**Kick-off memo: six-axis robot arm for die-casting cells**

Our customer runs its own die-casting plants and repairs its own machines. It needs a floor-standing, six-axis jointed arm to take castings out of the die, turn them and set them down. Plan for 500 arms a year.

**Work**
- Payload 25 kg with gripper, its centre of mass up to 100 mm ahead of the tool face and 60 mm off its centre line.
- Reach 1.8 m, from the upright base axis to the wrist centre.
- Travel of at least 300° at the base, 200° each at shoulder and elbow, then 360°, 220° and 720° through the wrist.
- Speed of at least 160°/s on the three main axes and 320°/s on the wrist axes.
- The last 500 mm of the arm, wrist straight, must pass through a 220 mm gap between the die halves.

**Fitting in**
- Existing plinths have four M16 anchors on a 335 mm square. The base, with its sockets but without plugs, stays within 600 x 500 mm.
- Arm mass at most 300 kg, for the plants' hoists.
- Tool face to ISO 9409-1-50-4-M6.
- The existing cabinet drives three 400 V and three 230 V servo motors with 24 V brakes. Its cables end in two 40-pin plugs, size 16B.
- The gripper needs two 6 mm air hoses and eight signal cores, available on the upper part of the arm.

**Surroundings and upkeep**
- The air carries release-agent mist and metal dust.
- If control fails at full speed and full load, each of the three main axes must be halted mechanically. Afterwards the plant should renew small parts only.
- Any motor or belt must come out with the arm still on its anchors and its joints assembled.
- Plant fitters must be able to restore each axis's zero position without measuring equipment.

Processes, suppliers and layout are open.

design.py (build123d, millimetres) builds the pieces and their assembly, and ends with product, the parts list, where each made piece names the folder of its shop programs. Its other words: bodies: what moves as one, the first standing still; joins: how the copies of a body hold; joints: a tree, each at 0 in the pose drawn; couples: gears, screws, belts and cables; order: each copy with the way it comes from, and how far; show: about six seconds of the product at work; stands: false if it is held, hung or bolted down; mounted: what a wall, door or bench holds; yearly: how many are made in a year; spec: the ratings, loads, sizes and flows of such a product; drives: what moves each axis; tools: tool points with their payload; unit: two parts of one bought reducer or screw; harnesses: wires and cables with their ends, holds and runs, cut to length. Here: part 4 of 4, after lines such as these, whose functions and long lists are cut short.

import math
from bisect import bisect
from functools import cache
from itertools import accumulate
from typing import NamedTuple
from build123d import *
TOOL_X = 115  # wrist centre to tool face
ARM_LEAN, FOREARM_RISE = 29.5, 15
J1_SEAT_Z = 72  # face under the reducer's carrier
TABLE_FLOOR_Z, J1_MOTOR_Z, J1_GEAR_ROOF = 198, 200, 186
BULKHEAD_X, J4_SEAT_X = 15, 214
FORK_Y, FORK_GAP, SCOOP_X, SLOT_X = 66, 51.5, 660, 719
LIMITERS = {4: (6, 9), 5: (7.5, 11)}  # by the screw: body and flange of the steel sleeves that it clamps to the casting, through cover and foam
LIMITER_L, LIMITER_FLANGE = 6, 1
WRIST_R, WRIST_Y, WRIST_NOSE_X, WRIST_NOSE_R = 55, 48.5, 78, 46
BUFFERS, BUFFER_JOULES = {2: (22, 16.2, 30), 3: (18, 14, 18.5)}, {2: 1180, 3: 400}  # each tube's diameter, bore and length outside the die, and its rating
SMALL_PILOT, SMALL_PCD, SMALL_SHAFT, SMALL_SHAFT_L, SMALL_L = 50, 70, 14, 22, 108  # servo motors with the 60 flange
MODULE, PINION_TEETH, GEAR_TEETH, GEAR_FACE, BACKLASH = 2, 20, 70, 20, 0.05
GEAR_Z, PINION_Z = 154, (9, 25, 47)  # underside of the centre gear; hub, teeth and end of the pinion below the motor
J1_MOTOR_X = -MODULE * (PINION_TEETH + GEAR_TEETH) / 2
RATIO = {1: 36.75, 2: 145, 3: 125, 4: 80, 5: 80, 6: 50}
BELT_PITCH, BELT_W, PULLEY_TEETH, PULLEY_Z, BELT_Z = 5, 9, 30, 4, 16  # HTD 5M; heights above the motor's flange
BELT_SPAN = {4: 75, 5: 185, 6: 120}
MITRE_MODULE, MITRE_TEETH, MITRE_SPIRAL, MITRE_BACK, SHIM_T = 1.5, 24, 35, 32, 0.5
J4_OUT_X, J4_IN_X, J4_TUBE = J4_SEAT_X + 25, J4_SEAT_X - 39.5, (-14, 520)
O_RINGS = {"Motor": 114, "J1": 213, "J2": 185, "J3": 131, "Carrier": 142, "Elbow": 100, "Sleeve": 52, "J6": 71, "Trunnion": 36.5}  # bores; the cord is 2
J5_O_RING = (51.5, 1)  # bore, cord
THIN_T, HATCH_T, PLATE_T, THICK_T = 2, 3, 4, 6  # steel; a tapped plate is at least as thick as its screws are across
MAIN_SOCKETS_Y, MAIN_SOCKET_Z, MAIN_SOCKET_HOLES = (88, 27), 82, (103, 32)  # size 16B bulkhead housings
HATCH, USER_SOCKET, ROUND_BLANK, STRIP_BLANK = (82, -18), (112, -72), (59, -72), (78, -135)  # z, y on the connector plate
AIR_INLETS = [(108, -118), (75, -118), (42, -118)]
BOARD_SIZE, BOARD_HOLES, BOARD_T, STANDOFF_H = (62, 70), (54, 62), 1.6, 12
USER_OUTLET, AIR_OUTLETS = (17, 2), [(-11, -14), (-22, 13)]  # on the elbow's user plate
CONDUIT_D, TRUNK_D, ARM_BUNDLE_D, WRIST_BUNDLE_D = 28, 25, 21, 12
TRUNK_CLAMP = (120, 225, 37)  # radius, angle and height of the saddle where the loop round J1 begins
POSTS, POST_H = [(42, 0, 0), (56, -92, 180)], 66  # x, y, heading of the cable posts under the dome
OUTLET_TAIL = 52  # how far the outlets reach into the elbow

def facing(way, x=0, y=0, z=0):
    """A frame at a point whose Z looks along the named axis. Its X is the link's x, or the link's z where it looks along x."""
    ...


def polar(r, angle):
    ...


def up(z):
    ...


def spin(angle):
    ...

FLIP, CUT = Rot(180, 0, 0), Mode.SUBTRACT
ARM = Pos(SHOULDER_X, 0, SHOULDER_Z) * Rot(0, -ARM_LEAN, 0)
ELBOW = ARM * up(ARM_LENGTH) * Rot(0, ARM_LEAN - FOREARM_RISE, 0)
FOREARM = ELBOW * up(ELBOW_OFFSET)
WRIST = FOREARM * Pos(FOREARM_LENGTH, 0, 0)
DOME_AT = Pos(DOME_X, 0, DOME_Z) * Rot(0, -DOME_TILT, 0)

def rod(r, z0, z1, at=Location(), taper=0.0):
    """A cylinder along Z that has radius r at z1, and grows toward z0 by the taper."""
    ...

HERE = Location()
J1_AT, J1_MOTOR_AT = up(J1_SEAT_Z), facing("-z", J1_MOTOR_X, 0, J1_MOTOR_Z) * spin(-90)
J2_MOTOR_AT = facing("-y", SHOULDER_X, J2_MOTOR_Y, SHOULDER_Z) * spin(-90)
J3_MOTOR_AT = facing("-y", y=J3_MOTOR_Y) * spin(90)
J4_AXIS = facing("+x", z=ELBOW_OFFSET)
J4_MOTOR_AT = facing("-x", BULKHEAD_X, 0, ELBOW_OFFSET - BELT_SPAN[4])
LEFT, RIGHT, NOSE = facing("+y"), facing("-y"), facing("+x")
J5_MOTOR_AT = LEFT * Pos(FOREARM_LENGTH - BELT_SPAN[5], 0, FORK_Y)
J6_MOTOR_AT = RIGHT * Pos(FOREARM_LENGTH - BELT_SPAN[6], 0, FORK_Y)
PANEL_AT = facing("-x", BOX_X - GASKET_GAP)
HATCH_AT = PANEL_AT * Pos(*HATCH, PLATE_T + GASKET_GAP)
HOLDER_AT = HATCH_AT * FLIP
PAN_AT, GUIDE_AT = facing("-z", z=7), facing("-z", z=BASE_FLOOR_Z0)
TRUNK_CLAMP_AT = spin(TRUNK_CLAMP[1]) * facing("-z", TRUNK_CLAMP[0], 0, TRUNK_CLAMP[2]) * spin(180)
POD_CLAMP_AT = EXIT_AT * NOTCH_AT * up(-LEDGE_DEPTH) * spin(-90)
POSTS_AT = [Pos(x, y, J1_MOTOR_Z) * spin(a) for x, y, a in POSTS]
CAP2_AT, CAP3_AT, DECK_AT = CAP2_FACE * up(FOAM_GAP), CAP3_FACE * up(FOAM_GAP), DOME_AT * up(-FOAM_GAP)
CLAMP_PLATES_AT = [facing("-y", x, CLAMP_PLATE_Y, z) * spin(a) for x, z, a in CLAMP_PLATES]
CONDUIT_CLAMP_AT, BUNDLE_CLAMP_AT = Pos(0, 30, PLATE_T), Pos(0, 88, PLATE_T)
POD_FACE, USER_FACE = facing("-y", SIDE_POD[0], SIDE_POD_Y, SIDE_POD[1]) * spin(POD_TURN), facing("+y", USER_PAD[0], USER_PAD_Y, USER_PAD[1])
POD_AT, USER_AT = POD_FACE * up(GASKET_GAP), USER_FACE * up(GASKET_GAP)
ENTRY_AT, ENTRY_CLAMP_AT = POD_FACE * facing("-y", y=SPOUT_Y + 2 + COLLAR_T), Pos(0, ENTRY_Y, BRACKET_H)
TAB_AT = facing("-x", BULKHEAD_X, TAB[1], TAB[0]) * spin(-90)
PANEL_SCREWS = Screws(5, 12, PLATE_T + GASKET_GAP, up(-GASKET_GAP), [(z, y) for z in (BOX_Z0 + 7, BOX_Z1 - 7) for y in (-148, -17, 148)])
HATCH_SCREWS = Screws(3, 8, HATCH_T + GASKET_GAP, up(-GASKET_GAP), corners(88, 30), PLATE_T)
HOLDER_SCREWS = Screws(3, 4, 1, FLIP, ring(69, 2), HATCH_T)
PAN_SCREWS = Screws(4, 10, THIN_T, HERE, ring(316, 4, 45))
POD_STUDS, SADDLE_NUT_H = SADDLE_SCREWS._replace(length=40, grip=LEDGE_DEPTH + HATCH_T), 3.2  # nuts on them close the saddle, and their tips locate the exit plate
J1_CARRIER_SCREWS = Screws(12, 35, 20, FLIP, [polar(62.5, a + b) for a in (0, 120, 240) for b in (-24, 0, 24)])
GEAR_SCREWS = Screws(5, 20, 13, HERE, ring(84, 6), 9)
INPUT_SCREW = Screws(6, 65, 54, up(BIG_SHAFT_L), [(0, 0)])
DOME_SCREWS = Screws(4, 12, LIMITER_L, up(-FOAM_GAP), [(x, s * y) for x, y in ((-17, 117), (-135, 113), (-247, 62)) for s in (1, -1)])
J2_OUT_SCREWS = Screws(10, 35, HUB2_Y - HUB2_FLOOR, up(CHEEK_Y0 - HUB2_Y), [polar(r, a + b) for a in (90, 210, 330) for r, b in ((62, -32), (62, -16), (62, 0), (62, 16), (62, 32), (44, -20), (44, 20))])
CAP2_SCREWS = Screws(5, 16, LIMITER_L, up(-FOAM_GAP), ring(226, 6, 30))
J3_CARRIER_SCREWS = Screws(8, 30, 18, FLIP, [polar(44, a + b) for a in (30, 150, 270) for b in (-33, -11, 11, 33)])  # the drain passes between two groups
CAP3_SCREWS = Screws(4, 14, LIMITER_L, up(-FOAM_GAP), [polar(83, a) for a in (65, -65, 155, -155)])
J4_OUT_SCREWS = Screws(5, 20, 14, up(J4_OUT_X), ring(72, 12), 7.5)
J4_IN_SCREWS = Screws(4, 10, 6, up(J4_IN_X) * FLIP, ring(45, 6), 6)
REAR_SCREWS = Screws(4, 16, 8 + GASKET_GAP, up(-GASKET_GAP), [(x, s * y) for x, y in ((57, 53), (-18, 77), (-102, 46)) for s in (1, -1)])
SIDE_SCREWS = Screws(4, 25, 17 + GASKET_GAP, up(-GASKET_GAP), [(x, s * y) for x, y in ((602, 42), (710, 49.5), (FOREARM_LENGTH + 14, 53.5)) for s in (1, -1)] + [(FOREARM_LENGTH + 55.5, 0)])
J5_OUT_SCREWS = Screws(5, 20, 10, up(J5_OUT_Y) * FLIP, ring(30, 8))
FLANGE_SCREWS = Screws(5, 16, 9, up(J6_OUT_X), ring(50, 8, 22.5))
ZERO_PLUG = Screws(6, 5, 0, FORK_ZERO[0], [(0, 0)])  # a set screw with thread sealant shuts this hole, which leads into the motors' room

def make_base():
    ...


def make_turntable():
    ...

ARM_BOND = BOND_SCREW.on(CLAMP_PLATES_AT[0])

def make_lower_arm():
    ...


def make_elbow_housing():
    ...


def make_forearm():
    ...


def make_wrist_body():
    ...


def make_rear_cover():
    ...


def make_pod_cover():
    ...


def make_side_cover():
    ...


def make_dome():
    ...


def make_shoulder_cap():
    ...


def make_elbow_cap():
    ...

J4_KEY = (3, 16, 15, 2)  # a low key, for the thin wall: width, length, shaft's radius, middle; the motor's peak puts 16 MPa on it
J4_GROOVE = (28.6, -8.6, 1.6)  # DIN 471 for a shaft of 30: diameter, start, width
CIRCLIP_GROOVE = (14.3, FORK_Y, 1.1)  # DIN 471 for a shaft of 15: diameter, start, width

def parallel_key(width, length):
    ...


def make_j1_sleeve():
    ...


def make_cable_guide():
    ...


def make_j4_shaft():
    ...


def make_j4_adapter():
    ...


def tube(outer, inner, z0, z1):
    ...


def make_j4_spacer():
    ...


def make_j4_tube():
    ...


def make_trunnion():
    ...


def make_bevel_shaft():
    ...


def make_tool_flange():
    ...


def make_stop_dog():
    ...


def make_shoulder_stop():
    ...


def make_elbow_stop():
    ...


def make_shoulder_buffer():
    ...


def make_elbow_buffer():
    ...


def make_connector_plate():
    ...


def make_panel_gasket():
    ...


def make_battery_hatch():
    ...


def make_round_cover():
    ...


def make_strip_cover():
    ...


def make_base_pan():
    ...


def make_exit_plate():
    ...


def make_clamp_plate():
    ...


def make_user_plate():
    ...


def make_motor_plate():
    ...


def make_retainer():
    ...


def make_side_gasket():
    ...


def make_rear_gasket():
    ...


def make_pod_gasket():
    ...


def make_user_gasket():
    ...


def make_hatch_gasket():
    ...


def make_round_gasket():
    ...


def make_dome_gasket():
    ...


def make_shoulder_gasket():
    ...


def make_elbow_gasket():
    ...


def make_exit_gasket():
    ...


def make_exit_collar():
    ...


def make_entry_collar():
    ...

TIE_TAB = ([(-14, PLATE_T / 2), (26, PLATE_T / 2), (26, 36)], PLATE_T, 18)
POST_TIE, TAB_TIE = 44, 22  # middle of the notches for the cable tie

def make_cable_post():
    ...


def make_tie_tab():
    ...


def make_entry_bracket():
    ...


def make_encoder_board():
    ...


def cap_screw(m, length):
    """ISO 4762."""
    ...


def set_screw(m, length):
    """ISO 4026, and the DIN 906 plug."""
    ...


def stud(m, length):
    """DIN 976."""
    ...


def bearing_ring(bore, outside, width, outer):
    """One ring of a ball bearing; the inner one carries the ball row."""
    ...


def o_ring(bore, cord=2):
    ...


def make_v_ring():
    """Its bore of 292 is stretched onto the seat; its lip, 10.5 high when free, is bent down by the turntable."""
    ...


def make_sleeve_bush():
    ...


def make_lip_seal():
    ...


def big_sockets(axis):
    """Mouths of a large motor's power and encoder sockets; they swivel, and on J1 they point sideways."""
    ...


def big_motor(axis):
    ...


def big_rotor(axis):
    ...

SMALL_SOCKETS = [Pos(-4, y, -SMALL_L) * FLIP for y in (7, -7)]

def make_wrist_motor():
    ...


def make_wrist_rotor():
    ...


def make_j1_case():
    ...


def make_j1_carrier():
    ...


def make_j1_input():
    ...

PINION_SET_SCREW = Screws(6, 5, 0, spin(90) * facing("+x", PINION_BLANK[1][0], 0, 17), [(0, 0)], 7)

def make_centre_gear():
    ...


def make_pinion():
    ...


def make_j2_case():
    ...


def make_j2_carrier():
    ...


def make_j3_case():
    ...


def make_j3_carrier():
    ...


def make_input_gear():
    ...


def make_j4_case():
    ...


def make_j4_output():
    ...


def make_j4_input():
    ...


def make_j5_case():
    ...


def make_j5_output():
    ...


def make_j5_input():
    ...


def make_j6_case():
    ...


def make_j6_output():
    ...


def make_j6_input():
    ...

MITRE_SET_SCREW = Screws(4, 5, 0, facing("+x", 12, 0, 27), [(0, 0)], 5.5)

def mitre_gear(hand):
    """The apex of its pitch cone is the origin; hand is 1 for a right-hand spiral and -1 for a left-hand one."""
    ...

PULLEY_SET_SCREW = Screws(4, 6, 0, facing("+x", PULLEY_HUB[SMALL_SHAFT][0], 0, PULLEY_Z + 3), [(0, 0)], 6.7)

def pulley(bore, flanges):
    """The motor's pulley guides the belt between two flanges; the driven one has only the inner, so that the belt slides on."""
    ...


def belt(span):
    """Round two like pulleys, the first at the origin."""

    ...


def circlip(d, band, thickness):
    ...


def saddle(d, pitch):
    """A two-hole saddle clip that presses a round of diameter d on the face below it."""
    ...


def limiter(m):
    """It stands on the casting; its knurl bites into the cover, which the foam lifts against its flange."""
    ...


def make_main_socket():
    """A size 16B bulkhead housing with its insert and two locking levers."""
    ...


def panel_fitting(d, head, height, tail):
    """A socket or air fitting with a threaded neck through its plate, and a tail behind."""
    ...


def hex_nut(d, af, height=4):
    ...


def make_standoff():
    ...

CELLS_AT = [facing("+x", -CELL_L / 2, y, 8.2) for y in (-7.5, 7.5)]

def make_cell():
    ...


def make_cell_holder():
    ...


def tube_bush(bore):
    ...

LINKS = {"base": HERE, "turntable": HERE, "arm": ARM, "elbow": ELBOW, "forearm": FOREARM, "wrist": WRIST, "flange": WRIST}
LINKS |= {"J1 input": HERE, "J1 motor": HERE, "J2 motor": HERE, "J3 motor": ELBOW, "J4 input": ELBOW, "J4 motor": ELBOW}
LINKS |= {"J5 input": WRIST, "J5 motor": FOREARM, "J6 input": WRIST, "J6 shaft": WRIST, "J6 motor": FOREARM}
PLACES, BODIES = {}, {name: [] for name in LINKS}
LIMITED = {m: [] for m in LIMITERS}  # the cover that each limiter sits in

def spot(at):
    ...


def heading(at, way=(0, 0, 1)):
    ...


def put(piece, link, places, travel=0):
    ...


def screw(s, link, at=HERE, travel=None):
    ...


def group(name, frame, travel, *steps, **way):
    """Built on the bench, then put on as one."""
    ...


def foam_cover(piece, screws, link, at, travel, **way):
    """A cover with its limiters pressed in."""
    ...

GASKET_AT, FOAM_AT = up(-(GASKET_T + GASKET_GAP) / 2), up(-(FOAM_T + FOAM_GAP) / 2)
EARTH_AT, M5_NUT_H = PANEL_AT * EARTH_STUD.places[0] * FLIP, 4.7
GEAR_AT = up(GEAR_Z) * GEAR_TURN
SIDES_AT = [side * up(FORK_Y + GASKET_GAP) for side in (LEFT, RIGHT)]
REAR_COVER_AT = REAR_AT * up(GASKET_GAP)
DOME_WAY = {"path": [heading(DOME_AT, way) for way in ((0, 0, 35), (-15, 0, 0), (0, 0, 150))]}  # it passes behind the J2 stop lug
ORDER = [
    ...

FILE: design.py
    screw(PANEL_SCREWS, "base", PANEL_AT),
    put("Hatch gasket", "base", HATCH_AT * GASKET_AT, 60),
    *group("battery", PANEL_AT, 80, put("Battery hatch", "base", HATCH_AT), put("Cell holder", "base", HOLDER_AT, 30), screw(HOLDER_SCREWS, "base", HATCH_AT), put("Cell", "base", [HOLDER_AT * at for at in CELLS_AT]) | {"from": [1, 0, 0], "travel": 30}),
    screw(HATCH_SCREWS, "base", HATCH_AT),
    put("Base pan", "base", PAN_AT, 30),
    screw(PAN_SCREWS, "base", PAN_AT),
    put("Dome gasket", "turntable", DOME_AT * FOAM_AT) | DOME_WAY,
    *foam_cover("Dome", DOME_SCREWS, "turntable", DOME_AT, 0, **DOME_WAY),
    screw(DOME_SCREWS, "turntable", DOME_AT),
    put("Shoulder gasket", "turntable", CAP2_AT * FOAM_AT, 200),
    *foam_cover("Shoulder cap", CAP2_SCREWS, "turntable", CAP2_AT, 200),
    screw(CAP2_SCREWS, "turntable", CAP2_AT),
    put("Elbow gasket", "elbow", CAP3_AT * FOAM_AT, 120),
    *foam_cover("Elbow cap", CAP3_SCREWS, "elbow", CAP3_AT, 120),
    screw(CAP3_SCREWS, "elbow", CAP3_AT, 120),
    put("Rear gasket", "elbow", REAR_COVER_AT * GASKET_AT, 40),
    put("Rear cover", "elbow", REAR_COVER_AT, 60),
    screw(REAR_SCREWS, "elbow", REAR_COVER_AT),
    put("Set screw M6x5", "forearm", ZERO_PLUG.places, 30),  # once J5 has been zeroed
    *[s for at in SIDES_AT for s in (put("Side gasket", "forearm", at * GASKET_AT, 40), put("Side cover", "forearm", at, 50), screw(SIDE_SCREWS, "forearm", at))],
]


# ================================================================ wiring
# The cabinet, which is left out, holds the mains fuses, the six drives, the brake contactors, the 24 V supply and the two-channel stop circuit:
# a stop takes the torque off the drives and the current off the brakes, which close by their springs.
# Rails                     source                      reaches the arm by
#   400 V, 6.2 / 8.5 / 4.5 A  drives 1 to 3               power socket, three cores a motor: AWG16, AWG14, AWG16
#   230 V, 2.8 A each         drives 4 to 6               power socket, three AWG20 cores a motor (peaks of all drives: three times, for a second)
#   24 V, 3.6 A in all        brake outputs 1 to 6        power socket, two AWG24 cores a brake, insulated for the motor's voltage and in its plug
#   5 V, 0.15 A each          encoder inputs 1 to 6       signal socket, encoder board, one screened cable of three twisted pairs an encoder
#   3.6 V, 0.1 mA             two lithium cells           encoder board, third pair of each encoder cable
#   24 V, 1 A                 the user's I/O              user socket, eight cores to the outlet on the elbow
#   earth                     the cabinet's earth bar     the power socket's two leading contacts: one to the connector plate, one by a splice to each motor and the lower arm
#   air, 6 bar                the user's valves           two hoses to the elbow; the third inlet opens into the base, for purge air
MOTOR_CORES = {1: ("AWG16", 6.2, 0.9), 2: ("AWG14", 8.5, 0.9), 3: ("AWG16", 4.5, 0.9), **dict.fromkeys((4, 5, 6), ("AWG20", 2.8, 0.3))}  # size, amps of motor and brake
ENCODER_CORES = {"5V": "red", "0V": "black", "SD+": "blue", "SD-": "violet", "BAT+": "orange", "BAT-": "brown", "SCREEN": "grey"}
BOARD_SOCKETS = {"J1": (-19, 0), "J2": (19, 0), "J3": (0, 0), "J4": (-11, 28), "J5": (11, 28)}
CONDUIT = f"sleeve {CONDUIT_D - 1}"  # smooth polyurethane hose with a spiral in its wall against kinking, in which the wires lie loose


def encoder_nets(axis):
    return [name if name.startswith(("BAT", "SCREEN")) else f"E{axis}_{name}" for name in ENCODER_CORES]


ENCODER_PINS = {
    "J1": [net for axis in (1, 2, 3) for net in encoder_nets(axis)[:6]] + ["SCREEN"] * 3,
    "J2": [net for axis in (4, 5, 6) for net in encoder_nets(axis)[:6]] + ["SCREEN"] * 3,
    "J3": [net for axis in (1, 2, 3) for pair in zip(encoder_nets(axis + 3)[:4], encoder_nets(axis)[:4]) for net in pair] + ["SCREEN", "SENSE"],
}


def pins_of(name, count, place=0):
    return [f"{name}.{count * place + k + 1}" for k in range(count)]


def motor_wires(axis, starts, ends):
    size, amps, brake = MOTOR_CORES[axis]
    cores = [(f"M{axis}_{net}", f"{size} flex 600 V {colour}", amps) for net, colour in (("U", "brown"), ("V", "black"), ("W", "grey"))]
    cores += [(f"M{axis}_{net}", f"AWG24 PTFE 600 V {colour}", brake) for net, colour in (("BRAKE+", "red"), ("BRAKE-", "blue"))]
    cores += [("PE", f"{size} flex 600 V green-yellow", 0)]
    return [[net, a, b, wire, load] for (net, wire, load), a, b in zip(cores, starts, ends)]


def encoder_cable(axis, start, to):
    place = (axis - 1) % 3
    pins = {f"e{axis}": range(1, 8), "wrist signals": range(7 * place - 6, 7 * place + 1)}
    board = [*range(6 * place + 1, 6 * place + 7), 19 + place]
    cores = [[net, str(a), str(b), colour, 0.15 if net.endswith("V") else 0.01] for net, a, b, colour in zip(encoder_nets(axis), pins.get(start, board), pins[to], ENCODER_CORES.values())]
    return {"kind": "3x2x0.14 screened robot cable", "d": 4, "from": start, "to": to, "cores": cores}


def end(copy, by, at, **more):
    return {"on": copy, "by": by, "at": spot(at), "out": heading(at), "row": heading(at, (1, 0, 0))} | more


def insert(k, count, earths=()):
    """The back of a main socket's insert, with its crimped contacts and the terminals of its earth contacts."""
    at = PANEL_AT * Pos(MAIN_SOCKET_Z, MAIN_SOCKETS_Y[k - 1], PLATE_T - 14) * FLIP
    pins = {str(n + 1): (6.6 * (n // 4 - 4.5), 6 * (n % 4 - 1.5)) for n in range(count)} | {f"PE{n}": (x, 0) for n, x in enumerate(earths, 1)}
    return end(f"Main socket-{k}", "ferrule", at, pins={name: spot(at * Pos(*p)) for name, p in pins.items()})


def hold(at, way, **by):
    return by | {"at": spot(at), "along": heading(at, way)}


def saddled(at, d, copy):
    """A hold that is closed when its saddle goes on."""
    return hold(at * up(d / 2), (0, 1, 0), by=copy, after=copy)


def via(frame, *points):
    return [spot(frame * Pos(*p)) for p in points]

def outlet(point, d, way):
    """The side entry at the tail of a fitting on the user plate."""
    return ELBOW * USER_AT * Pos(*point, PLATE_T - OUTLET_TAIL + 5) * spin(way) * facing("+x", d / 2 - 1)


ENDS = {
    "power": insert(1, 30, (-40, 40)),
    "earths": {"by": "splice", "at": [-235, 40, 36], "along": [1, -0.6, 0]},
    "arm earth": end("Screw M5x8-1", "ring M5", ARM * ARM_BOND.places[0] * spin(125) * Rot(0, -20, 0) * facing("+x")),
    "earth": end("Earth nut-2", "ring M5", EARTH_AT * facing("+x", 4.8, 0, M5_NUT_H + 0.5)),
    "big encoders": {"board": "Encoder board-1", "ref": "J1"},
    "wrist encoders": {"board": "Encoder board-1", "ref": "J2"},
    "user in": end("User socket-1", "ferrule", PANEL_AT * Pos(*USER_SOCKET, PLATE_T - 16) * FLIP, pitch=1.8),
    "user out": end("User outlet-1", "ferrule", outlet(USER_OUTLET, 20, -90) * spin(90), pitch=1.5),
}
for k in (1, 2):
    ENDS[f"air in {k}"] = end(f"Air inlet-{k}", "fitting", PANEL_AT * Pos(*AIR_INLETS[k - 1], PLATE_T - 20) * FLIP)
    ENDS[f"air out {k}"] = end(f"Air outlet-{k}", "fitting", outlet(AIR_OUTLETS[k - 1], 12, -90))
for axis, at in ((1, J1_MOTOR_AT), (2, J2_MOTOR_AT), (3, ELBOW * J3_MOTOR_AT)):
    ENDS |= {f"{kind}{axis}": end(f"J{axis} motor-1", by, at * mouth, keyed="marker sleeve with the axis's number") for kind, by, mouth in zip("me", ("M17 6", "M12 8"), big_sockets(axis))}
for axis, at in ((4, ELBOW * J4_MOTOR_AT), (5, FOREARM * J5_MOTOR_AT), (6, FOREARM * J6_MOTOR_AT)):
    ENDS |= {f"{kind}{axis}": end(f"Wrist motor-{axis - 3}", by, at * mouth) for kind, by, mouth in zip("me", ("Micro-Fit 2x3", "Micro-Fit 2x4"), SMALL_SOCKETS)}
    if axis > 4:  # angled plugs under the side covers
        ENDS[f"m{axis}"]["exit"], ENDS[f"e{axis}"]["exit"] = heading(at, (0, 1, 0)), heading(at, (0, -1, 0))
WRIST_ENDS = {name: ENDS.pop(name) for name in ("m5", "e5", "m6", "e6")}
INLINE = {"wrist power": ("Micro-Fit 2x6", 118), "wrist signals": ("Micro-Fit 2x7", 68)}  # at these angles on the J4 shaft's tunnel, behind the pod's cover
for name, (by, angle) in INLINE.items():
    at = J4_AXIS * spin(angle - 90) * Pos(0, 33, 100)
    ENDS[name] = end("Elbow housing-1", by, ELBOW * at, mates=f"Wrist.{name}")
    WRIST_ENDS[name] = end("Elbow housing-1", by, ELBOW * at * FLIP, mates=f"Arm.{name}", fitted_in_place=True)
for name in ("m3", "e3", "m4", "e4", *INLINE):  # their crimped contacts pass the conduits, and the housings go on after
    ENDS[name]["fitted_in_place"] = True

HOLDS = {
    "box": hold(Pos(-178, 0, 44), (1, -0.3, -0.2)),
    "base": saddled(TRUNK_CLAMP_AT, TRUNK_D, "Trunk saddle-1"),
    "table": hold(POSTS_AT[0] * Pos(POST_TIE, 0, POST_H + TRUNK_D / 2), (1, 0, 0), tie="Cable post-1"),
    "shoulder": hold(Pos(116, -6, 278), (1, -0.35, 0)),
    "side": hold(POSTS_AT[1] * Pos(POST_TIE, 0, POST_H + ARM_BUNDLE_D / 2), (1, 0, 0), tie="Cable post-2"),
    "pod": saddled(POD_CLAMP_AT, CONDUIT_D, "Conduit saddle-1"),
    **{f"hub {k + 2}": saddled(ARM * at * CONDUIT_CLAMP_AT, CONDUIT_D, f"Conduit saddle-{k + 2}") for k, at in enumerate(CLAMP_PLATES_AT)},
    **{f"arm {k + 2}": saddled(ARM * at * BUNDLE_CLAMP_AT, ARM_BUNDLE_D, f"Bundle saddle-{k + 1}") for k, at in enumerate(CLAMP_PLATES_AT)},
    "entry": saddled(ELBOW * POD_FACE * ENTRY_CLAMP_AT, CONDUIT_D, "Conduit saddle-4"),
    "elbow": hold(ELBOW * Pos(92, -92, 229), (0, 1, 0.1)),
}
WRIST_HOLDS = {
    "plugs": hold(ELBOW * Pos(42, -54, 212), (-1, 0, 0.2)),
    "bulkhead": hold(ELBOW * TAB_AT * Pos(TIE_TAB[0][1][0] + 1 + WRIST_BUNDLE_D / 2, 0, TAB_TIE), (0, 0, 1), tie="Tie tab-1"),
    "forearm": hold(FOREARM * NOSE * up(J4_TUBE[1] - 4), (0, 0, 1), by="Tube bush-1"),
    "fork": hold(FOREARM * Pos(540, 0, 0), (1, 0, 0)),
}


def run(cover, *way):
    return {"via": list(way), "cover": cover}


J1_LOOP = [(130, 30, 22), (136, 60, 21), (137, 90, 21), (126, 118, 20), (100, 140, 20), (68, 153, 20), (38, 160, 28), (14, 162, 47), (0, 162, 70), (-5, 162, 110)]  # radius, angle from the saddle, height
RUNS = [
    run("ties", "power", 145, "box"),
    *[[name, length, "box"] for name, length in (("big encoders", 120), ("wrist encoders", 130), ("user in", 150), ("air in 1", 180), ("air in 2", 165))],
    ["power", 68, "earth"],
    ["earths", 75, "box"],
    run("tape", "box", 132, "base"),
    # Its greased cores lie loose in a braided sleeve. They loop round J1 between pan and guide and rise along it: the whole length shares the turn, at 220 degrees a metre
    run("braid", "base", 777, *[[*polar(r, TRUNK_CLAMP[1] + a), z] for r, a, z in J1_LOOP], [0, 0, 205], [-3, 0, 260], [30, 0, 300], "table"),
    run("tape", "table", 31, "shoulder"),
    run("sleeve", "shoulder", 250, [145, 20, 270], [125, 70, 260], [40, 76, 258], "m1"),
    ["shoulder", 265, [150, 25, 284], [120, 73, 288], [40, 73, 288], "e1"],
    run("sleeve", "shoulder", 260, [175, 10, 300], [215, 28, 345], [219, 40, 390], [219, 70, 404], "m2"),
    ["shoulder", 250, [160, 5, 298], [188, 28, 345], [191, 40, 392], [191, 75, 406], "e2"],
    run("braid", "shoulder", 225, [148, -45, 277], [115, -88, 277], "side"),
    run("braid", "side", 255, [-45, -92, 270], [-95, -105, 254], [-112, -145, 241], [-85, -178, 240], "pod"),
    run(CONDUIT, "pod", 520, [-17, -180, 275], [41, -192, 306], [124, -206, 327], [185, -217, 366], [205, -221, 436], [194, -210, 503], [164, -192, 553], "hub 2"),  # loops round J2
    run("sleeve", "hub 2", 58.5, "arm 2"),
    ["arm 2", 110, *via(ARM, (-10, -165, 222), (-8, -140, 212)), "arm earth"],
    run("sleeve", "arm 2", 432, *via(ARM, (-12, -178, 400)), "arm 3"),
    run("sleeve", "arm 3", 58.5, "hub 3"),
    run(CONDUIT, "hub 3", 318, [-165, -190, 1130], [-170, -186, 1187], [-151, -163, 1255], "entry"),  # loops round J3
    run("sleeve", "entry", 80, "elbow"),
    run("sleeve", "elbow", 300, *via(ELBOW, (80, -52, 180), (75, -46, 115), (68, -15, 73), (40, 10, 74)), "m3"),
    ["elbow", 300, *via(ELBOW, (72, -52, 180), (55, -46, 115), (30, -15, 76), (-8, 18, 75)), "e3"],
    run("sleeve", "elbow", 195, *via(ELBOW, (115, -52, 190), (150, -35, 145)), "m4"),
    ["elbow", 205, *via(ELBOW, (120, -55, 195), (165, -40, 150)), "e4"],
    ["elbow", 195, *via(ELBOW, (87, -20, 240), (87, 35, 242)), "user out"],
    ["elbow", 190, *via(ELBOW, (70, -20, 245), (61, 35, 245)), "air out 1"],
    ["elbow", 200, *via(ELBOW, (55, -20, 235), (46, 35, 228)), "air out 2"],
    run("sleeve", "elbow", 170, *via(ELBOW, (102, -62, 212), (135, -68, 190), (152, -52, 176)), "wrist power"),
    ["elbow", 175, *via(ELBOW, (100, -48, 240), (132, -45, 242), (155, -40, 224)), "wrist signals"],
]
WRIST_RUNS = [
    *[[name, length, "plugs"] for name, length in zip(INLINE, (74, 60))],
    run("braid", "plugs", 51, "bulkhead"),
    run("braid", "bulkhead", 670, *via(ELBOW, (-40, -42, 216), (-55, -20, 203), (-38, -2, 191), (0, 0, 190), (250, 0, 190)), "forearm"),  # twists along J4
    run("tape", "forearm", 24, "fork"),
    *[["fork", 115, *via(FOREARM, (570, -25, side * 18), (592, -46, side * 29)), name] for name, side in (("m5", -1), ("e5", 1))],
    *[["fork", 180, *via(FOREARM, (580, 18, side * 33), (615, 26, side * 37), (645, 36, side * 37)), name] for name, side in (("m6", 1), ("e6", -1))],
]
USER_COLOURS = ["white", "brown", "green", "yellow", "grey", "pink", "blue", "red"]
HARNESSES = [
    {
        # It is laid from under the dome: its contacts go down the J1 sleeve, and its long branch out through the pod and up the lower arm
        "name": "Arm", "after": "@forearm", "ends": ENDS, "holds": HOLDS, "runs": RUNS,
        "wires": [
            *[wire for axis in MOTOR_CORES for wire in motor_wires(axis, [*pins_of("power", 5, axis - 1), "earths.1"], pins_of(f"m{axis}", 6) if axis < 5 else pins_of("wrist power", 6, axis - 5))],
            *[["PE", a, b, "AWG14 flex 600 V green-yellow"] for a, b in (("power.PE1", "earth.1"), ("power.PE2", "earths.1"))],
            ["PE", "earths.1", "arm earth.1", "AWG16 flex 600 V green-yellow"],
        ],
        "cables": [
            *[encoder_cable(axis, "big encoders" if axis < 4 else "wrist encoders", f"e{axis}" if axis < 5 else "wrist signals") for axis in MOTOR_CORES],
            {"kind": "8x0.14 robot cable", "d": 5.2, "from": "user in", "to": "user out", "cores": [[f"USER{k}", str(k), str(k), colour, 1 if k < 3 else 0.2] for k, colour in enumerate(USER_COLOURS, 1)]},
            *[{"kind": "PU hose 6x4", "d": 6, "from": f"air in {k}", "to": f"air out {k}"} for k in (1, 2)],
        ],
    },
    {
        # It comes with the forearm: its bare contacts are drawn back through the J4 tube as the forearm goes on
        "name": "Wrist", "after": "@forearm", "ends": WRIST_ENDS, "holds": WRIST_HOLDS, "runs": WRIST_RUNS,
        "wires": [wire for axis in (5, 6) for wire in motor_wires(axis, pins_of("wrist power", 6, axis - 5), pins_of(f"m{axis}", 6))],
        "cables": [encoder_cable(axis, "wrist signals", f"e{axis}") for axis in (5, 6)],
    },
    {
        "name": "Signals", "after": "Encoder board-1",
        "ends": {"board": {"board": "Encoder board-1", "ref": "J3"}, "signals": insert(2, 26)},
        "runs": [{"via": ["board", 150, [-235, -45, 85], [-228, -5, 100], "signals"], "cover": "twisted"}],
        "wires": [[net, f"board.{k}", f"signals.{k}", "AWG26 " + ENCODER_CORES.get(net.split("_")[-1], "white"), 0.15] for k, net in enumerate(ENCODER_PINS["J3"], 1)],
    },
    *[
        {
            "name": f"Cell {k}", "after": "Encoder board-1",
            "ends": {"board": {"board": "Encoder board-1", "ref": f"J{k + 3}", "keyed": "either cell may go to either socket"}, "cell": end("Cell holder-1", "lead", HOLDER_AT * Pos(26.65, CELLS_AT[k - 1].position.Y, 14) * spin(90), pitch=3)},
            "runs": [["board", 200 - 25 * k, "cell"]],
            "wires": [[f"CELL{k}", "board.1", "cell.1", "AWG26 red", 0.01], ["BAT-", "board.2", "cell.2", "AWG26 black", 0.01]],
        }
        for k in (1, 2)
    ],
]


def placed(name, piece):
    return [at * piece for at in PLACES[name]]


if __name__ == "__main__":
    assembly = Compound(children=[
        *placed("Base", make_base()),  # Base
        *placed("J1 sleeve", make_j1_sleeve()),  # J1 sleeve
        *placed("Sleeve bush", make_sleeve_bush()),  # Sleeve bush
        *placed("Cable guide", make_cable_guide()),  # Cable guide
        *placed("V-ring", make_v_ring()),  # V-ring
        *placed("Turntable", make_turntable()),  # Turntable
        *placed("Stop dog", make_stop_dog()),  # Stop dog
        *placed("Lip seal", make_lip_seal()),  # Lip seal
        *placed("Bearing 6812 outer ring", bearing_ring(60, 78, 10, True)),  # Bearing 6812 outer ring
        *placed("Bearing 6812 inner ring", bearing_ring(60, 78, 10, False)),  # Bearing 6812 inner ring
        *placed("J1 reducer case", make_j1_case()),  # J1 reducer case
        *placed("J1 reducer carrier", make_j1_carrier()),  # J1 reducer carrier
        *placed("J1 reducer input", make_j1_input()),  # J1 reducer input
        *placed("J1 O-ring", o_ring(O_RINGS["J1"])),  # J1 O-ring
        *placed("Carrier O-ring", o_ring(O_RINGS["Carrier"])),  # Carrier O-ring
        *placed("Sleeve O-ring", o_ring(O_RINGS["Sleeve"])),  # Sleeve O-ring
        *placed("Centre gear", make_centre_gear()),  # Centre gear
        *placed("Grease plug", set_screw(10, 8)),  # Grease plug
        *placed("Cable post", make_cable_post()),  # Cable post
        *placed("Pinion", make_pinion()),  # Pinion
        *placed("Set screw M6x5", set_screw(6, 5)),  # Set screw M6x5
        *placed("J1 motor", big_motor(1)),  # J1 motor
        *placed("J1 rotor", big_rotor(1)),  # J1 rotor
        *placed("Motor O-ring", o_ring(O_RINGS["Motor"])),  # Motor O-ring
        *placed("J2 reducer case", make_j2_case()),  # J2 reducer case
        *placed("J2 reducer carrier", make_j2_carrier()),  # J2 reducer carrier
        *placed("J2 O-ring", o_ring(O_RINGS["J2"])),  # J2 O-ring
        *placed("Lower arm", make_lower_arm()),  # Lower arm
        *placed("Shoulder stop", make_shoulder_stop()),  # Shoulder stop
        *placed("Shoulder buffer", make_shoulder_buffer()),  # Shoulder buffer
        *placed("Elbow stop", make_elbow_stop()),  # Elbow stop
        *placed("Elbow buffer", make_elbow_buffer()),  # Elbow buffer
        *placed("Buffer nut", hex_nut(5, 8, M5_NUT_H)),  # Buffer nut
        *placed("J3 reducer case", make_j3_case()),  # J3 reducer case
        *placed("J3 reducer carrier", make_j3_carrier()),  # J3 reducer carrier
        *placed("J3 O-ring", o_ring(O_RINGS["J3"])),  # J3 O-ring
        *placed("Elbow O-ring", o_ring(O_RINGS["Elbow"])),  # Elbow O-ring
        *placed("Clamp plate", make_clamp_plate()),  # Clamp plate
        *placed("Hose saddle", saddle(14, 38)),  # Hose saddle
        *placed("J2 input gear", make_input_gear()),  # J2 input gear
        *placed("J2 motor", big_motor(2)),  # J2 motor
        *placed("J2 rotor", big_rotor(2)),  # J2 rotor
        *placed("Elbow housing", make_elbow_housing()),  # Elbow housing
        *placed("J3 input gear", make_input_gear()),  # J3 input gear
        *placed("J3 motor", big_motor(3)),  # J3 motor
        *placed("J3 rotor", big_rotor(3)),  # J3 rotor
        *placed("J4 reducer case", make_j4_case()),  # J4 reducer case
        *placed("J4 reducer output", make_j4_output()),  # J4 reducer output
        *placed("J4 reducer input", make_j4_input()),  # J4 reducer input
        *placed("J4 shaft", make_j4_shaft()),  # J4 shaft
        *placed("Bearing 6806 outer ring", bearing_ring(30, 42, 7, True)),  # Bearing 6806 outer ring
        *placed("Bearing 6806 inner ring", bearing_ring(30, 42, 7, False)),  # Bearing 6806 inner ring
        *placed("Tie tab", make_tie_tab()),  # Tie tab
        *placed("J4 spacer", make_j4_spacer()),  # J4 spacer
        *placed("Key 3x16", parallel_key(*J4_KEY[:2])),  # Key 3x16
        *placed("J4 pulley", pulley(30, 1)),  # J4 pulley
        *placed("J4 circlip", circlip(J4_GROOVE[0], 3.5, 1.5)),  # J4 circlip
        *placed("Set screw M4x6", set_screw(4, 6)),  # Set screw M4x6
        *placed("Wrist motor", make_wrist_motor()),  # Wrist motor
        *placed("Wrist rotor", make_wrist_rotor()),  # Wrist rotor
        *placed("Motor plate", make_motor_plate()),  # Motor plate
        *placed("Motor pulley", pulley(SMALL_SHAFT, 2)),  # Motor pulley
        *placed("Driven pulley", pulley(SMALL_SHAFT, 1)),  # Driven pulley
        *placed("J4 belt", belt(BELT_SPAN[4])),  # J4 belt
        *placed("J4 adapter", make_j4_adapter()),  # J4 adapter
        *placed("J4 tube", make_j4_tube()),  # J4 tube
        *placed("Tube bush", tube_bush(WRIST_BUNDLE_D)),  # Tube bush
        *placed("Edge bush", tube_bush(17)),  # Edge bush
        *placed("Dowel", rod(3, 0, 16)),  # Dowel
        *placed("Forearm", make_forearm()),  # Forearm
        *placed("Wrist body", make_wrist_body()),  # Wrist body
        *placed("J5 reducer case", make_j5_case()),  # J5 reducer case
        *placed("J5 reducer output", make_j5_output()),  # J5 reducer output
        *placed("J5 reducer input", make_j5_input()),  # J5 reducer input
        *placed("J5 O-ring", o_ring(*J5_O_RING)),  # J5 O-ring
        *placed("J6 reducer case", make_j6_case()),  # J6 reducer case
        *placed("J6 reducer output", make_j6_output()),  # J6 reducer output
        *placed("J6 reducer input", make_j6_input()),  # J6 reducer input
        *placed("J6 O-ring", o_ring(O_RINGS["J6"])),  # J6 O-ring
        *placed("Shim", tube(16, 10, 0, SHIM_T)),  # Shim
        *placed("Right mitre gear", mitre_gear(1)),  # Right mitre gear
        *placed("Left mitre gear", mitre_gear(-1)),  # Left mitre gear
        *placed("Set screw M4x5", set_screw(4, 5)),  # Set screw M4x5
        *placed("Tool flange", make_tool_flange()),  # Tool flange
        *placed("Trunnion", make_trunnion()),  # Trunnion
        *placed("Trunnion O-ring", o_ring(O_RINGS["Trunnion"])),  # Trunnion O-ring
        *placed("Bearing 6902 outer ring", bearing_ring(15, 28, 7, True)),  # Bearing 6902 outer ring
        *placed("Bearing 6902 inner ring", bearing_ring(15, 28, 7, False)),  # Bearing 6902 inner ring
        *placed("Bevel shaft", make_bevel_shaft()),  # Bevel shaft
        *placed("Circlip", circlip(CIRCLIP_GROOVE[0], 2.2, 1)),  # Circlip
        *placed("Key 3x10", parallel_key(3, 10)),  # Key 3x10
        *placed("Key 5x12", parallel_key(5, 12)),  # Key 5x12
        *placed("Retainer", make_retainer()),  # Retainer
        *placed("J5 belt", belt(BELT_SPAN[5])),  # J5 belt
        *placed("J6 belt", belt(BELT_SPAN[6])),  # J6 belt
        *placed("Trunk saddle", saddle(TRUNK_D, 48)),  # Trunk saddle
        *placed("Saddle stud", stud(POD_STUDS.m, POD_STUDS.length)),  # Saddle stud
        *placed("Saddle nut", hex_nut(4, 7, SADDLE_NUT_H)),  # Saddle nut
        *placed("Exit plate", make_exit_plate()),  # Exit plate
        *placed("Conduit saddle", saddle(CONDUIT_D, 48)),  # Conduit saddle
        *placed("Bundle saddle", saddle(ARM_BUNDLE_D, 38)),  # Bundle saddle
        *placed("Pod cover", make_pod_cover()),  # Pod cover
        *placed("Entry bracket", make_entry_bracket()),  # Entry bracket
        *placed("Entry collar", make_entry_collar()),  # Entry collar
        *placed("User plate", make_user_plate()),  # User plate
        *placed("User outlet", panel_fitting(20, 30, 16, OUTLET_TAIL)),  # User outlet
        *placed("Socket nut", hex_nut(20, 24)),  # Socket nut
        *placed("Air outlet", panel_fitting(12, 14, 14, OUTLET_TAIL)),  # Air outlet
        *placed("Fitting nut", hex_nut(12, 15)),  # Fitting nut
        *placed("Panel gasket", make_panel_gasket()),  # Panel gasket
        *placed("Connector plate", make_connector_plate()),  # Connector plate
        *placed("Main socket", make_main_socket()),  # Main socket
        *placed("Earth nut", hex_nut(5, 8, M5_NUT_H)),  # Earth nut
        *placed("User socket", panel_fitting(20, 30, 16, 16)),  # User socket
        *placed("Air inlet", panel_fitting(12, 14, 18, 20)),  # Air inlet
        *placed("Standoff", make_standoff()),  # Standoff
        *placed("Encoder board", make_encoder_board()),  # Encoder board
        *placed("Round cover", make_round_cover()),  # Round cover
        *placed("Strip cover", make_strip_cover()),  # Strip cover
        *placed("Battery hatch", make_battery_hatch()),  # Battery hatch
        *placed("Cell holder", make_cell_holder()),  # Cell holder
        *placed("Cell", make_cell()),  # Cell
        *placed("Base pan", make_base_pan()),  # Base pan
        *placed("Dome", make_dome()),  # Dome
        *placed("Shoulder cap", make_shoulder_cap()),  # Shoulder cap
        *placed("Elbow cap", make_elbow_cap()),  # Elbow cap
        *placed("Limiter M4", limiter(4)),  # Limiter M4
        *placed("Limiter M5", limiter(5)),  # Limiter M5
        *placed("Rear gasket", make_rear_gasket()),  # Rear gasket
        *placed("Rear cover", make_rear_cover()),  # Rear cover
        *placed("Side gasket", make_side_gasket()),  # Side gasket
        *placed("Pod gasket", make_pod_gasket()),  # Pod gasket
        *placed("User gasket", make_user_gasket()),  # User gasket
        *placed("Hatch gasket", make_hatch_gasket()),  # Hatch gasket
        *placed("Round gasket", make_round_gasket()),  # Round gasket
        *placed("Dome gasket", make_dome_gasket()),  # Dome gasket
        *placed("Shoulder gasket", make_shoulder_gasket()),  # Shoulder gasket
        *placed("Elbow gasket", make_elbow_gasket()),  # Elbow gasket
        *placed("Exit gasket", make_exit_gasket()),  # Exit gasket
        *placed("Exit collar", make_exit_collar()),  # Exit collar
        *placed("Side cover", make_side_cover()),  # Side cover
        *placed("Screw M3x4", cap_screw(3, 4)),  # Screw M3x4
        *placed("Screw M3x6", cap_screw(3, 6)),  # Screw M3x6
        *placed("Screw M3x8", cap_screw(3, 8)),  # Screw M3x8
        *placed("Screw M4x6", cap_screw(4, 6)),  # Screw M4x6
        *placed("Screw M4x8", cap_screw(4, 8)),  # Screw M4x8
        *placed("Screw M4x10", cap_screw(4, 10)),  # Screw M4x10
        *placed("Screw M4x12", cap_screw(4, 12)),  # Screw M4x12
        *placed("Screw M4x14", cap_screw(4, 14)),  # Screw M4x14
        *placed("Screw M4x16", cap_screw(4, 16)),  # Screw M4x16
        *placed("Screw M4x25", cap_screw(4, 25)),  # Screw M4x25
        *placed("Screw M5x8", cap_screw(5, 8)),  # Screw M5x8
        *placed("Screw M5x10", cap_screw(5, 10)),  # Screw M5x10
        *placed("Screw M5x12", cap_screw(5, 12)),  # Screw M5x12
        *placed("Screw M5x16", cap_screw(5, 16)),  # Screw M5x16
        *placed("Screw M5x20", cap_screw(5, 20)),  # Screw M5x20
        *placed("Screw M5x25", cap_screw(5, 25)),  # Screw M5x25
        *placed("Screw M5x50", cap_screw(5, 50)),  # Screw M5x50
        *placed("Screw M5x90", cap_screw(5, 90)),  # Screw M5x90
        *placed("Screw M6x14", cap_screw(6, 14)),  # Screw M6x14
        *placed("Screw M6x20", cap_screw(6, 20)),  # Screw M6x20
        *placed("Screw M6x25", cap_screw(6, 25)),  # Screw M6x25
        *placed("Screw M6x65", cap_screw(6, 65)),  # Screw M6x65
        *placed("Screw M8x22", cap_screw(8, 22)),  # Screw M8x22
        *placed("Screw M8x25", cap_screw(8, 25)),  # Screw M8x25
        *placed("Screw M8x30", cap_screw(8, 30)),  # Screw M8x30
        *placed("Screw M10x20", cap_screw(10, 20)),  # Screw M10x20
        *placed("Screw M10x35", cap_screw(10, 35)),  # Screw M10x35
        *placed("Screw M10x40", cap_screw(10, 40)),  # Screw M10x40
        *placed("Screw M12x35", cap_screw(12, 35)),  # Screw M12x35
        *placed("Screw M12x40", cap_screw(12, 40)),  # Screw M12x40
    ])


# ================================================================ the product
BLUE, BLACK, ZINC = "#1462ee paint", "#262626 paint", "zinc steel"
IRON, CAST_ALU, WROUGHT_ALU = "ductile iron", "aluminium A356", "aluminium 6061-T6"  # before machining, the iron (500-7) is stress relieved and the A356 aged to T6; no step says so
SHEET, MILD_STEEL, TOUGH_STEEL, STEEL = "steel DC01", "mild steel S235", "structural steel S355", "steel C45"
WEAR_STEEL = "wear steel 450 HB"  # a die is harder than the buffer that it narrows
ACETAL, NBR = "acetal (POM)", "rubber NBR"
COVER_PLASTIC = "PC-ABS V0"  # the covers lie close to hot motors
FOAM = "foam"  # closed-cell nitrile sponge
MADE = {
    (IRON, BLUE): ["Base", "Turntable", "Lower arm"],
    (CAST_ALU, BLUE): ["Elbow housing", "Rear cover", "Pod cover", "Forearm", "Side cover", "Wrist body"],
    (COVER_PLASTIC, "#2b2b2b plastic"): ["Dome", "Shoulder cap", "Elbow cap"],
    (ACETAL, "black plastic"): ["Cable guide"],
    (TOUGH_STEEL, BLUE): ["Stop dog"],
    (WEAR_STEEL, BLUE): ["Shoulder stop"],
    (WEAR_STEEL, BLACK): ["Elbow stop"],
    (TOUGH_STEEL, "blackened steel"): ["Shoulder buffer", "Elbow buffer"],
    (STEEL, "steel"): ["J1 sleeve", "J4 shaft", "Trunnion", "Bevel shaft"],
    (STEEL, BLUE): ["J4 adapter"],
    (STEEL, "blackened steel"): ["Tool flange"],
    (WROUGHT_ALU, "aluminium"): ["J4 spacer", "J4 tube"],
    (MILD_STEEL, "nickel"): ["Connector plate"],
    (SHEET, ZINC): ["Battery hatch", "Round cover", "Strip cover", "Base pan", "Retainer"],
    (MILD_STEEL, ZINC): ["Motor plate", "Cable post", "Tie tab", "Entry bracket"],
    (SHEET, BLACK): ["Exit plate"],
    (MILD_STEEL, BLACK): ["Clamp plate", "User plate"],
    (NBR, "black rubber"): ["Panel gasket", "Rear gasket", "Side gasket", "Pod gasket", "User gasket", "Hatch gasket", "Round gasket"],
    (FOAM, "black rubber"): ["Dome gasket", "Shoulder gasket", "Elbow gasket", "Exit gasket", "Exit collar", "Entry collar"],
    ("FR4", "green plastic"): ["Encoder board"],
}


def thread(male, d, pitch, at, z0, z1):
    return {"male": male, "d": d, "pitch": pitch, "from": spot(at * up(z0)), "to": spot(at * up(z1))}


def bought(name, material, finish, grams, *tapped_holes, threads=()):
    listed = [thread(False, s.m, s.pitch, at, 0, -s.thread_depth) for s in tapped_holes for at in s.places] + list(threads)
    return {"bought": name, "material": material, "finish": finish, "grams": grams} | ({"threads": listed} if listed else {})


SERVO = "AC servo motor {}, 3000 rpm rated and {} at most, with 24 V spring brake, shaft seal and 17-bit multi-turn absolute encoder"
MOTORS = {1: ("2.2 kW 400 V 6.2 A, 7 N m, 130 flange, short form with flat brake and flat encoder", 7000, 2000), 2: ("3 kW 400 V 8.5 A, 9.55 N m, 130 flange", 9000, 2800), 3: ("1.5 kW 400 V 4.5 A, 4.8 N m, 130 flange", 5800, 1700)}
WRIST_MOTOR = SERVO.format("400 W 230 V 2.8 A, 1.27 N m, 60 flange, short shaft", 6000)
# Reducers are ordered with mounting faces to the robot maker's drawing: their bolt circles, dowel slots and lengths are not a catalogue's
REDUCERS = {
    1: "hollow cycloidal reducer 100C, 36.75 to 1, 980 N m, with output seal and main bearings for 2450 N m of tilt, 4900 in an emergency stop",
    2: "cycloidal reducer 125N, 145 to 1, 1225 N m, with main bearings, output seal and input gear",
    3: "cycloidal reducer 42N, 125 to 1, 412 N m, with main bearings, output seal and input gear",
    4: "strain wave reducer, sealed hollow unit 32 with output pilot and crossed roller bearing, 80 to 1, 118 N m",
    5: "strain wave reducer, flat sealed unit 25 with input shaft and crossed roller bearing, 80 to 1, 63 N m",
    6: "strain wave reducer, sealed unit 20 with input shaft and crossed roller bearing, 50 to 1, 33 N m",
}
J1_GEAR = "{} spur gear for reducer 100C, module 2, {} teeth, carburised, flanks ground to ISO 1328 class 6"  # the pair comes with the reducer
PIECES = {name: {"folder": name.lower().replace(" ", "_"), "material": material, "finish": finish} for (material, finish), names in MADE.items() for name in names}
for joint, axis in (("Shoulder", 2), ("Elbow", 3)):
    PIECES[f"{joint} buffer"]["rating"] = f"{BUFFER_JOULES[axis]} J, one blow"
# Cap screws are class 12.9. All screws are set with medium threadlocker, and those that enter a grease room have sealant under their heads; neither is drawn
PIECES |= {name: {"bought": name.replace("Screw", "ISO4762").replace("Set screw", "ISO4026"), "finish": ZINC} for name in PLACES if "crew M" in name}
for axis, (rating, stator, rotor) in MOTORS.items():
    PIECES[f"J{axis} motor"] = bought(SERVO.format(rating, 5000), "aluminium and electrical steel", BLACK, stator)
    PIECES[f"J{axis} rotor"] = bought(SERVO.format(rating, 5000), "steel", "steel", rotor, INPUT_SCREW)
for size, name, grams in ((6812, "thin section ball bearing 6812-2RS, 60 x 78 x 10", 52), (6806, "thin section ball bearing 6806-2RS, 30 x 42 x 7", 13), (6902, "ball bearing 6902-2RS, 15 x 28 x 7", 8)):
    PIECES |= {f"Bearing {size} {side} ring": bought(name, "bearing steel", "steel", grams) for side in ("outer", "inner")}
PIECES |= {f"{name} O-ring": bought(f"O-ring {bore} x 2, FKM", "rubber FKM", "black rubber", round(bore / 55)) for name, bore in O_RINGS.items()}
PIECES |= {f"{name} saddle": bought(f"two-hole saddle clip {d} mm", "steel", ZINC, round(0.42 * d + 5)) for name, d in (("Hose", 14), ("Trunk", TRUNK_D), ("Conduit", CONDUIT_D), ("Bundle", ARM_BUNDLE_D))}
PIECES |= {
    "Wrist motor": bought(WRIST_MOTOR, "aluminium and electrical steel", BLACK, 1250),
    "Wrist rotor": bought(WRIST_MOTOR, "steel", "steel", 350),
    "J1 reducer case": bought(REDUCERS[1], "alloy steel", "blackened steel", 7500),
    "J1 reducer carrier": bought(REDUCERS[1], "alloy steel", "steel", 10800, J1_CARRIER_SCREWS),
    "J1 reducer input": bought(REDUCERS[1], "alloy steel", "steel", 1200, GEAR_SCREWS.on(up(GEAR_Z - J1_SEAT_Z))),
    "Centre gear": bought(J1_GEAR.format("centre", GEAR_TEETH), "hardened steel", "steel", 2150),
    "Pinion": bought(J1_GEAR.format("input", PINION_TEETH) + ", bore 22 with keyway", "hardened steel", "steel", 210, PINION_SET_SCREW),
    "J2 reducer case": bought(REDUCERS[2], "alloy steel", "blackened steel", 4000),
    "J2 reducer carrier": bought(REDUCERS[2], "alloy steel", "steel", 9900, J2_OUT_SCREWS),
    "J2 input gear": bought(REDUCERS[2], "alloy steel", "steel", 380),
    "J3 reducer case": bought(REDUCERS[3], "alloy steel", "blackened steel", 1600),
    "J3 reducer carrier": bought(REDUCERS[3], "alloy steel", "steel", 4700, J3_CARRIER_SCREWS),
    "J3 input gear": bought(REDUCERS[3], "alloy steel", "steel", 380),
    "J4 reducer case": bought(REDUCERS[4], "alloy steel", "grey steel", 3060),
    "J4 reducer output": bought(REDUCERS[4], "bearing steel", "steel", 900, J4_OUT_SCREWS),
    "J4 reducer input": bought(REDUCERS[4], "alloy steel", "steel", 400, J4_IN_SCREWS),
    "J5 reducer case": bought(REDUCERS[5], "alloy steel", "grey steel", 620),
    "J5 reducer output": bought(REDUCERS[5], "bearing steel", "steel", 400, J5_OUT_SCREWS),
    "J5 reducer input": bought(REDUCERS[5], "alloy steel", "steel", 220),
    "J6 reducer case": bought(REDUCERS[6], "alloy steel", BLUE, 680),
    "J6 reducer output": bought(REDUCERS[6], "bearing steel", "steel", 330, FLANGE_SCREWS),
    "J6 reducer input": bought(REDUCERS[6], "alloy steel", "steel", 150),
    **{f"{hand} mitre gear": bought(f"spiral mitre gear, {hand.lower()} hand, module 1.5, 24 teeth, carburised and lapped, bore 10 with keyway", "hardened steel", "steel", 65, MITRE_SET_SCREW) for hand in ("Left", "Right")},
    "Shim": bought("shim ring 10 x 16 x 0.5, steel, DIN 988", "steel", "steel", 0.5),  # picked to set the gears' contact and backlash
    "Motor pulley": bought("timing pulley HTD 5M, 30 teeth, 9 mm belt, bore 14, keyway", "aluminium 6061", "aluminium", 55, PULLEY_SET_SCREW),
    "Driven pulley": bought("timing pulley HTD 5M, 30 teeth, 9 mm belt, bore 14, keyway, one flange", "aluminium 6061", "aluminium", 55, PULLEY_SET_SCREW),
    "J4 pulley": bought("timing pulley HTD 5M, 30 teeth, 9 mm belt, bore 30, keyway 3, one flange", "aluminium 6061", "aluminium", 40),
    **{f"J{axis} belt": bought(f"timing belt round-tooth 5 mm, 9 wide, endless, {2 * span + PULLEY_TEETH * BELT_PITCH} long", "rubber", "black rubber", 5 + span // 16) | {"flexible": True} for axis, span in BELT_SPAN.items()},
    "Lip seal": bought("rotary shaft seal 45 x 62 x 8, type A, nbr", "rubber", "black rubber", 25),
    "V-ring": bought("V-ring seal VL 325, NBR", "rubber NBR", "black rubber", 45),  # for seats of 310 to 335, drawn as stretched onto its own
    "J5 O-ring": bought("O-ring {} x {}, FKM".format(*J5_O_RING), "rubber FKM", "black rubber", 0.3),
    "Sleeve bush": bought("nylon cable bushing with rounded mouth, 36 mm bore, 39 mm hole", "PA6", "black plastic", 4),

    "Grease plug": bought("taper screw plug DIN906 M10x1, steel, hexagon socket 5", "steel", ZINC, 4, threads=[thread(True, 10, 1, HERE, 0, -8)]),
    **{f"Limiter M{m}": bought(f"flanged compression limiter for M{m}, knurled, {body} x {LIMITER_L}", "steel", ZINC, round(0.25 * m, 1)) for m, (body, _) in LIMITERS.items()},
    "Dowel": {"bought": "ISO2338 6x16"},
    "Saddle stud": {"bought": f"ROD M{POD_STUDS.m}x{POD_STUDS.length}", "finish": ZINC},
    "Saddle nut": {"bought": "ISO4032 M4", "finish": ZINC},
    "Earth nut": {"bought": "ISO4032 M5", "finish": ZINC},
    "Buffer nut": {"bought": "ISO4032 M5", "finish": ZINC},
    "Circlip": bought("shaft circlip DIN 471 15 x 1, groove 14.3 x 1.1", "spring steel", "blackened steel", 1) | {"flexible": True},
    "J4 circlip": bought("shaft circlip DIN 471 30 x 1.5, groove 28.6 x 1.6", "spring steel", "blackened steel", 3.3) | {"flexible": True},
    "Key 3x16": bought("parallel key DIN6885 A 3 x 3 x 16, steel C45", "steel", "steel", 1.1),
    "Key 3x10": bought("parallel key DIN6885 A 3 x 3 x 10, steel C45", "steel", "steel", 0.7),
    "Key 5x12": bought("parallel key DIN6885 A 5 x 5 x 12, steel C45", "steel", "steel", 2),
    "Main socket": bought("heavy-duty connector, size 16B bulkhead housing with two levers and coding pins, 40-pin insert 500 V 16 A", "aluminium", "aluminium", 260),
    "User socket": bought("circular panel socket M20, 8 pins, 60 V 2 A", "brass", "nickel", 45, threads=[thread(True, 20, 1, HERE, 0, -10)]),
    "User outlet": bought("circular panel socket M20, 8 pins, 60 V 2 A, with side-entry back shell", "brass", "nickel", 60, threads=[thread(True, 20, 1, HERE, 0, -10)]),
    "Air inlet": bought("push-in bulkhead union M12 for 6 mm hose, 10 bar", "brass", "nickel", 25, threads=[thread(True, 12, 1, HERE, 0, -10)]),
    "Air outlet": bought("push-in bulkhead elbow M12 for 6 mm hose, long, 10 bar", "brass", "nickel", 35, threads=[thread(True, 12, 1, HERE, 0, -10)]),
    "Socket nut": bought("panel nut M20x1", "brass", "nickel", 6, threads=[thread(False, 20, 1, HERE, 0, 4)]),
    "Fitting nut": bought("panel nut M12x1", "brass", "nickel", 3, threads=[thread(False, 12, 1, HERE, 0, 4)]),
    "Standoff": bought("hexagon standoff M3 x 12, tapped through", "brass", "brass", 2, threads=[thread(False, 3, 0.5, HERE, 0, STANDOFF_H)]),
    "Cell": bought("primary lithium cell ER14505, size AA, 3.6 V 2.4 Ah", "steel", "#7a3fb0 plastic", 19),
    "Cell holder": bought("clip holder for two AA cells, each with its own leads", "PP", "black plastic", 7),
    "Edge bush": bought("split rubber edge grommet, 17 mm bore, 19 mm hole", "rubber", "black rubber", 2),
    "Tube bush": bought("split rubber grommet for a 12 mm bundle, 19 mm hole", "rubber", "black rubber", 4),
}

AXES = {"J1": HERE, "J2": ARM * LEFT, "J3": ELBOW * LEFT, "J4": FOREARM * NOSE * up(J4_SEAT_X), "J5": WRIST * LEFT, "J6": WRIST * NOSE * up(WRIST_NOSE_X)}
POSE = {"J2": -ARM_LEAN, "J3": ARM_LEAN - FOREARM_RISE}
RANGES = {"J1": (-170, 170), "J2": (-82.5, 147.5), "J3": (-150, 85), "J4": (-200, 200), "J5": (-130, 130), "J6": (-455, 455)}  # from the arm upright and the forearm square to it
# These are the controller's limits, and it brakes ahead of them. Hard stops lie just beyond them on J1 to J3, both ways; a bent dog or a struck buffer is renewed.


def hinge(name, on, moves, at):
    joint = {"name": name, "type": "hinge", "on": on, "moves": moves, "at": spot(at), "axis": heading(at)}
    return joint | ({"range": [limit - POSE.get(name, 0) for limit in RANGES[name]]} if name in RANGES else {})


CHAIN = list(LINKS)[:7]
SHAFTS = [
    ("J1 input", "turntable", GEAR_AT), ("J1 motor", "turntable", Pos(J1_MOTOR_X, 0, J1_MOTOR_Z)), ("J2 motor", "turntable", AXES["J2"]), ("J3 motor", "elbow", AXES["J3"]),
    ("J4 input", "elbow", AXES["J4"]), ("J4 motor", "elbow", ELBOW * J4_MOTOR_AT * FLIP), ("J5 input", "forearm", AXES["J5"] * up(FORK_Y)), ("J5 motor", "forearm", FOREARM * J5_MOTOR_AT),
    ("J6 input", "wrist", AXES["J6"]), ("J6 shaft", "wrist", WRIST * RIGHT * up(WRIST_Y)), ("J6 motor", "forearm", FOREARM * J6_MOTOR_AT),
]

product = {
    "name": "Six-axis handling robot, 25 kg, 1.8 m",
    "yearly": 500,
    "pieces": PIECES,
    "bodies": BODIES,
    "joins": [
        ["Lip seal-1", "Turntable-1", "press"], ["J4 tube-1", "J4 adapter-1", "glue"], ["Dowel-1", "J4 adapter-1", "press"],
        ["Cell-1", "Cell holder-1", "clamp"], ["Cell-2", "Cell holder-1", "clamp"], ["Tube bush-1", "J4 tube-1", "press"], ["Exit collar-1", "Turntable-1", "glue"],
        ["J1 sleeve-1", "Base-1", "press"], *[[f"Sleeve bush-{k}", "J1 sleeve-1", "press"] for k in (1, 2)], ["Bearing 6812 inner ring-1", "Centre gear-1", "press"],
        ["Bearing 6812 inner ring-2", "Trunnion-1", "press"], ["Edge bush-1", "J4 tube-1", "press"],
        *[[f"Dowel-{k}", "Wrist body-1", "press"] for k in (2, 3)],
        ["Bearing 6806 inner ring-1", "J4 shaft-1", "press"], ["Entry collar-1", "Elbow housing-1", "glue"],
        *[[f"Limiter M{m}-{k}", f"{cover}-1", "press"] for m, covers in LIMITED.items() for k, cover in enumerate(covers, 1)],
        *[[f"Bearing 6902 inner ring-{k}", "Bevel shaft-1", "press"] for k in (1, 2)],
    ],
    "joints": [hinge(name, on, moves, at) for (name, at), on, moves in zip(AXES.items(), CHAIN, CHAIN[1:])] + [hinge(name, on, name, at) for name, on, at in SHAFTS],
    "couples": [
        {"follows": "J1 input", "drive": "J1", "ratio": -RATIO[1], "between": ["J1 reducer input-1", "J1 reducer carrier-1"], "unit": True},
        {"follows": "J1 motor", "drive": "J1 input", "ratio": -GEAR_TEETH / PINION_TEETH, "between": ["Pinion-1", "Centre gear-1"]},
        {"follows": "J2 motor", "drive": "J2", "ratio": RATIO[2], "between": ["J2 input gear-1", "J2 reducer carrier-1"], "unit": True},
        {"follows": "J3 motor", "drive": "J3", "ratio": RATIO[3], "between": ["J3 input gear-1", "J3 reducer carrier-1"], "unit": True},
        *[{"follows": f"J{k} input", "drive": f"J{k}", "ratio": -RATIO[k], "between": [f"J{k} reducer input-1", f"J{k} reducer output-1"], "unit": True} for k in (4, 5, 6)],
        {"follows": "J4 motor", "drive": "J4 input", "between": ["Motor pulley-1", "J4 pulley-1"], "belt": "J4 belt-1"},
        {"follows": "J5 motor", "drive": "J5 input", "between": ["Motor pulley-2", "Driven pulley-1"], "belt": "J5 belt-1"},
        {"follows": "J6 shaft", "drive": "J6 input", "ratio": -1, "between": ["Left mitre gear-1", "Right mitre gear-1"]},
        {"follows": "J6 motor", "drive": "J6 shaft", "between": ["Motor pulley-3", "Driven pulley-2"], "belt": "J6 belt-1"},
    ],
    # Rated: motor x ratio x efficiency (0.8 cycloidal, 0.67 strain wave with its belt), or the reducer's own rating if that is less.
    "drives": [
        {"joint": "J1", "by": ["J1 motor-1", "J1 rotor-1"], "rated": 720, "peak": 2000, "speed": 197, "brake": True},
        {"joint": "J2", "by": ["J2 motor-1", "J2 rotor-1"], "rated": 1100, "peak": 3000, "speed": 186, "brake": True},
        {"joint": "J3", "by": ["J3 motor-1", "J3 rotor-1"], "rated": 410, "peak": 1020, "speed": 210, "brake": True},
        {"joint": "J4", "by": ["Wrist motor-1", "Wrist rotor-1"], "rated": 68, "peak": 200, "speed": 360, "brake": True},
        {"joint": "J5", "by": ["Wrist motor-2", "Wrist rotor-2"], "rated": 63, "peak": 137, "speed": 410, "brake": True},
        {"joint": "J6", "by": ["Wrist motor-3", "Wrist rotor-3"], "rated": 33, "peak": 73, "speed": 620, "brake": True, "with": "J5"},
    ],
    "tools": [{"on": "Tool flange-1", "at": spot(WRIST * Pos(TOOL_X, 0, 0)), "payload_kg": 25}],
    "order": ORDER,
    "harnesses": HARNESSES,
    "show": [
        {"move": {"J1": 40, "J2": 65, "J3": -15, "J5": 55}, "seconds": 1.5},
        {"move": {"J2": 30, "J3": -25, "J5": 80, "J6": 180}, "seconds": 1},
        {"move": {"J1": -135, "J4": 120, "J5": -60, "J6": -280}, "seconds": 2},
        {"move": {"J2": 75, "J3": 10, "J4": 0, "J5": 20}, "seconds": 1.2},
        {"move": {"J1": 0, "J2": 0, "J3": 0, "J5": 0, "J6": 0}, "seconds": 1.5},
    ],
    "stands": False,
    "mounted": ["Base-1"],  # by four M16 anchors, in a guarded cell
    "spec": {"grams": 268000, "mates": [["Tool flange-1", "PCD 50"]]},
}
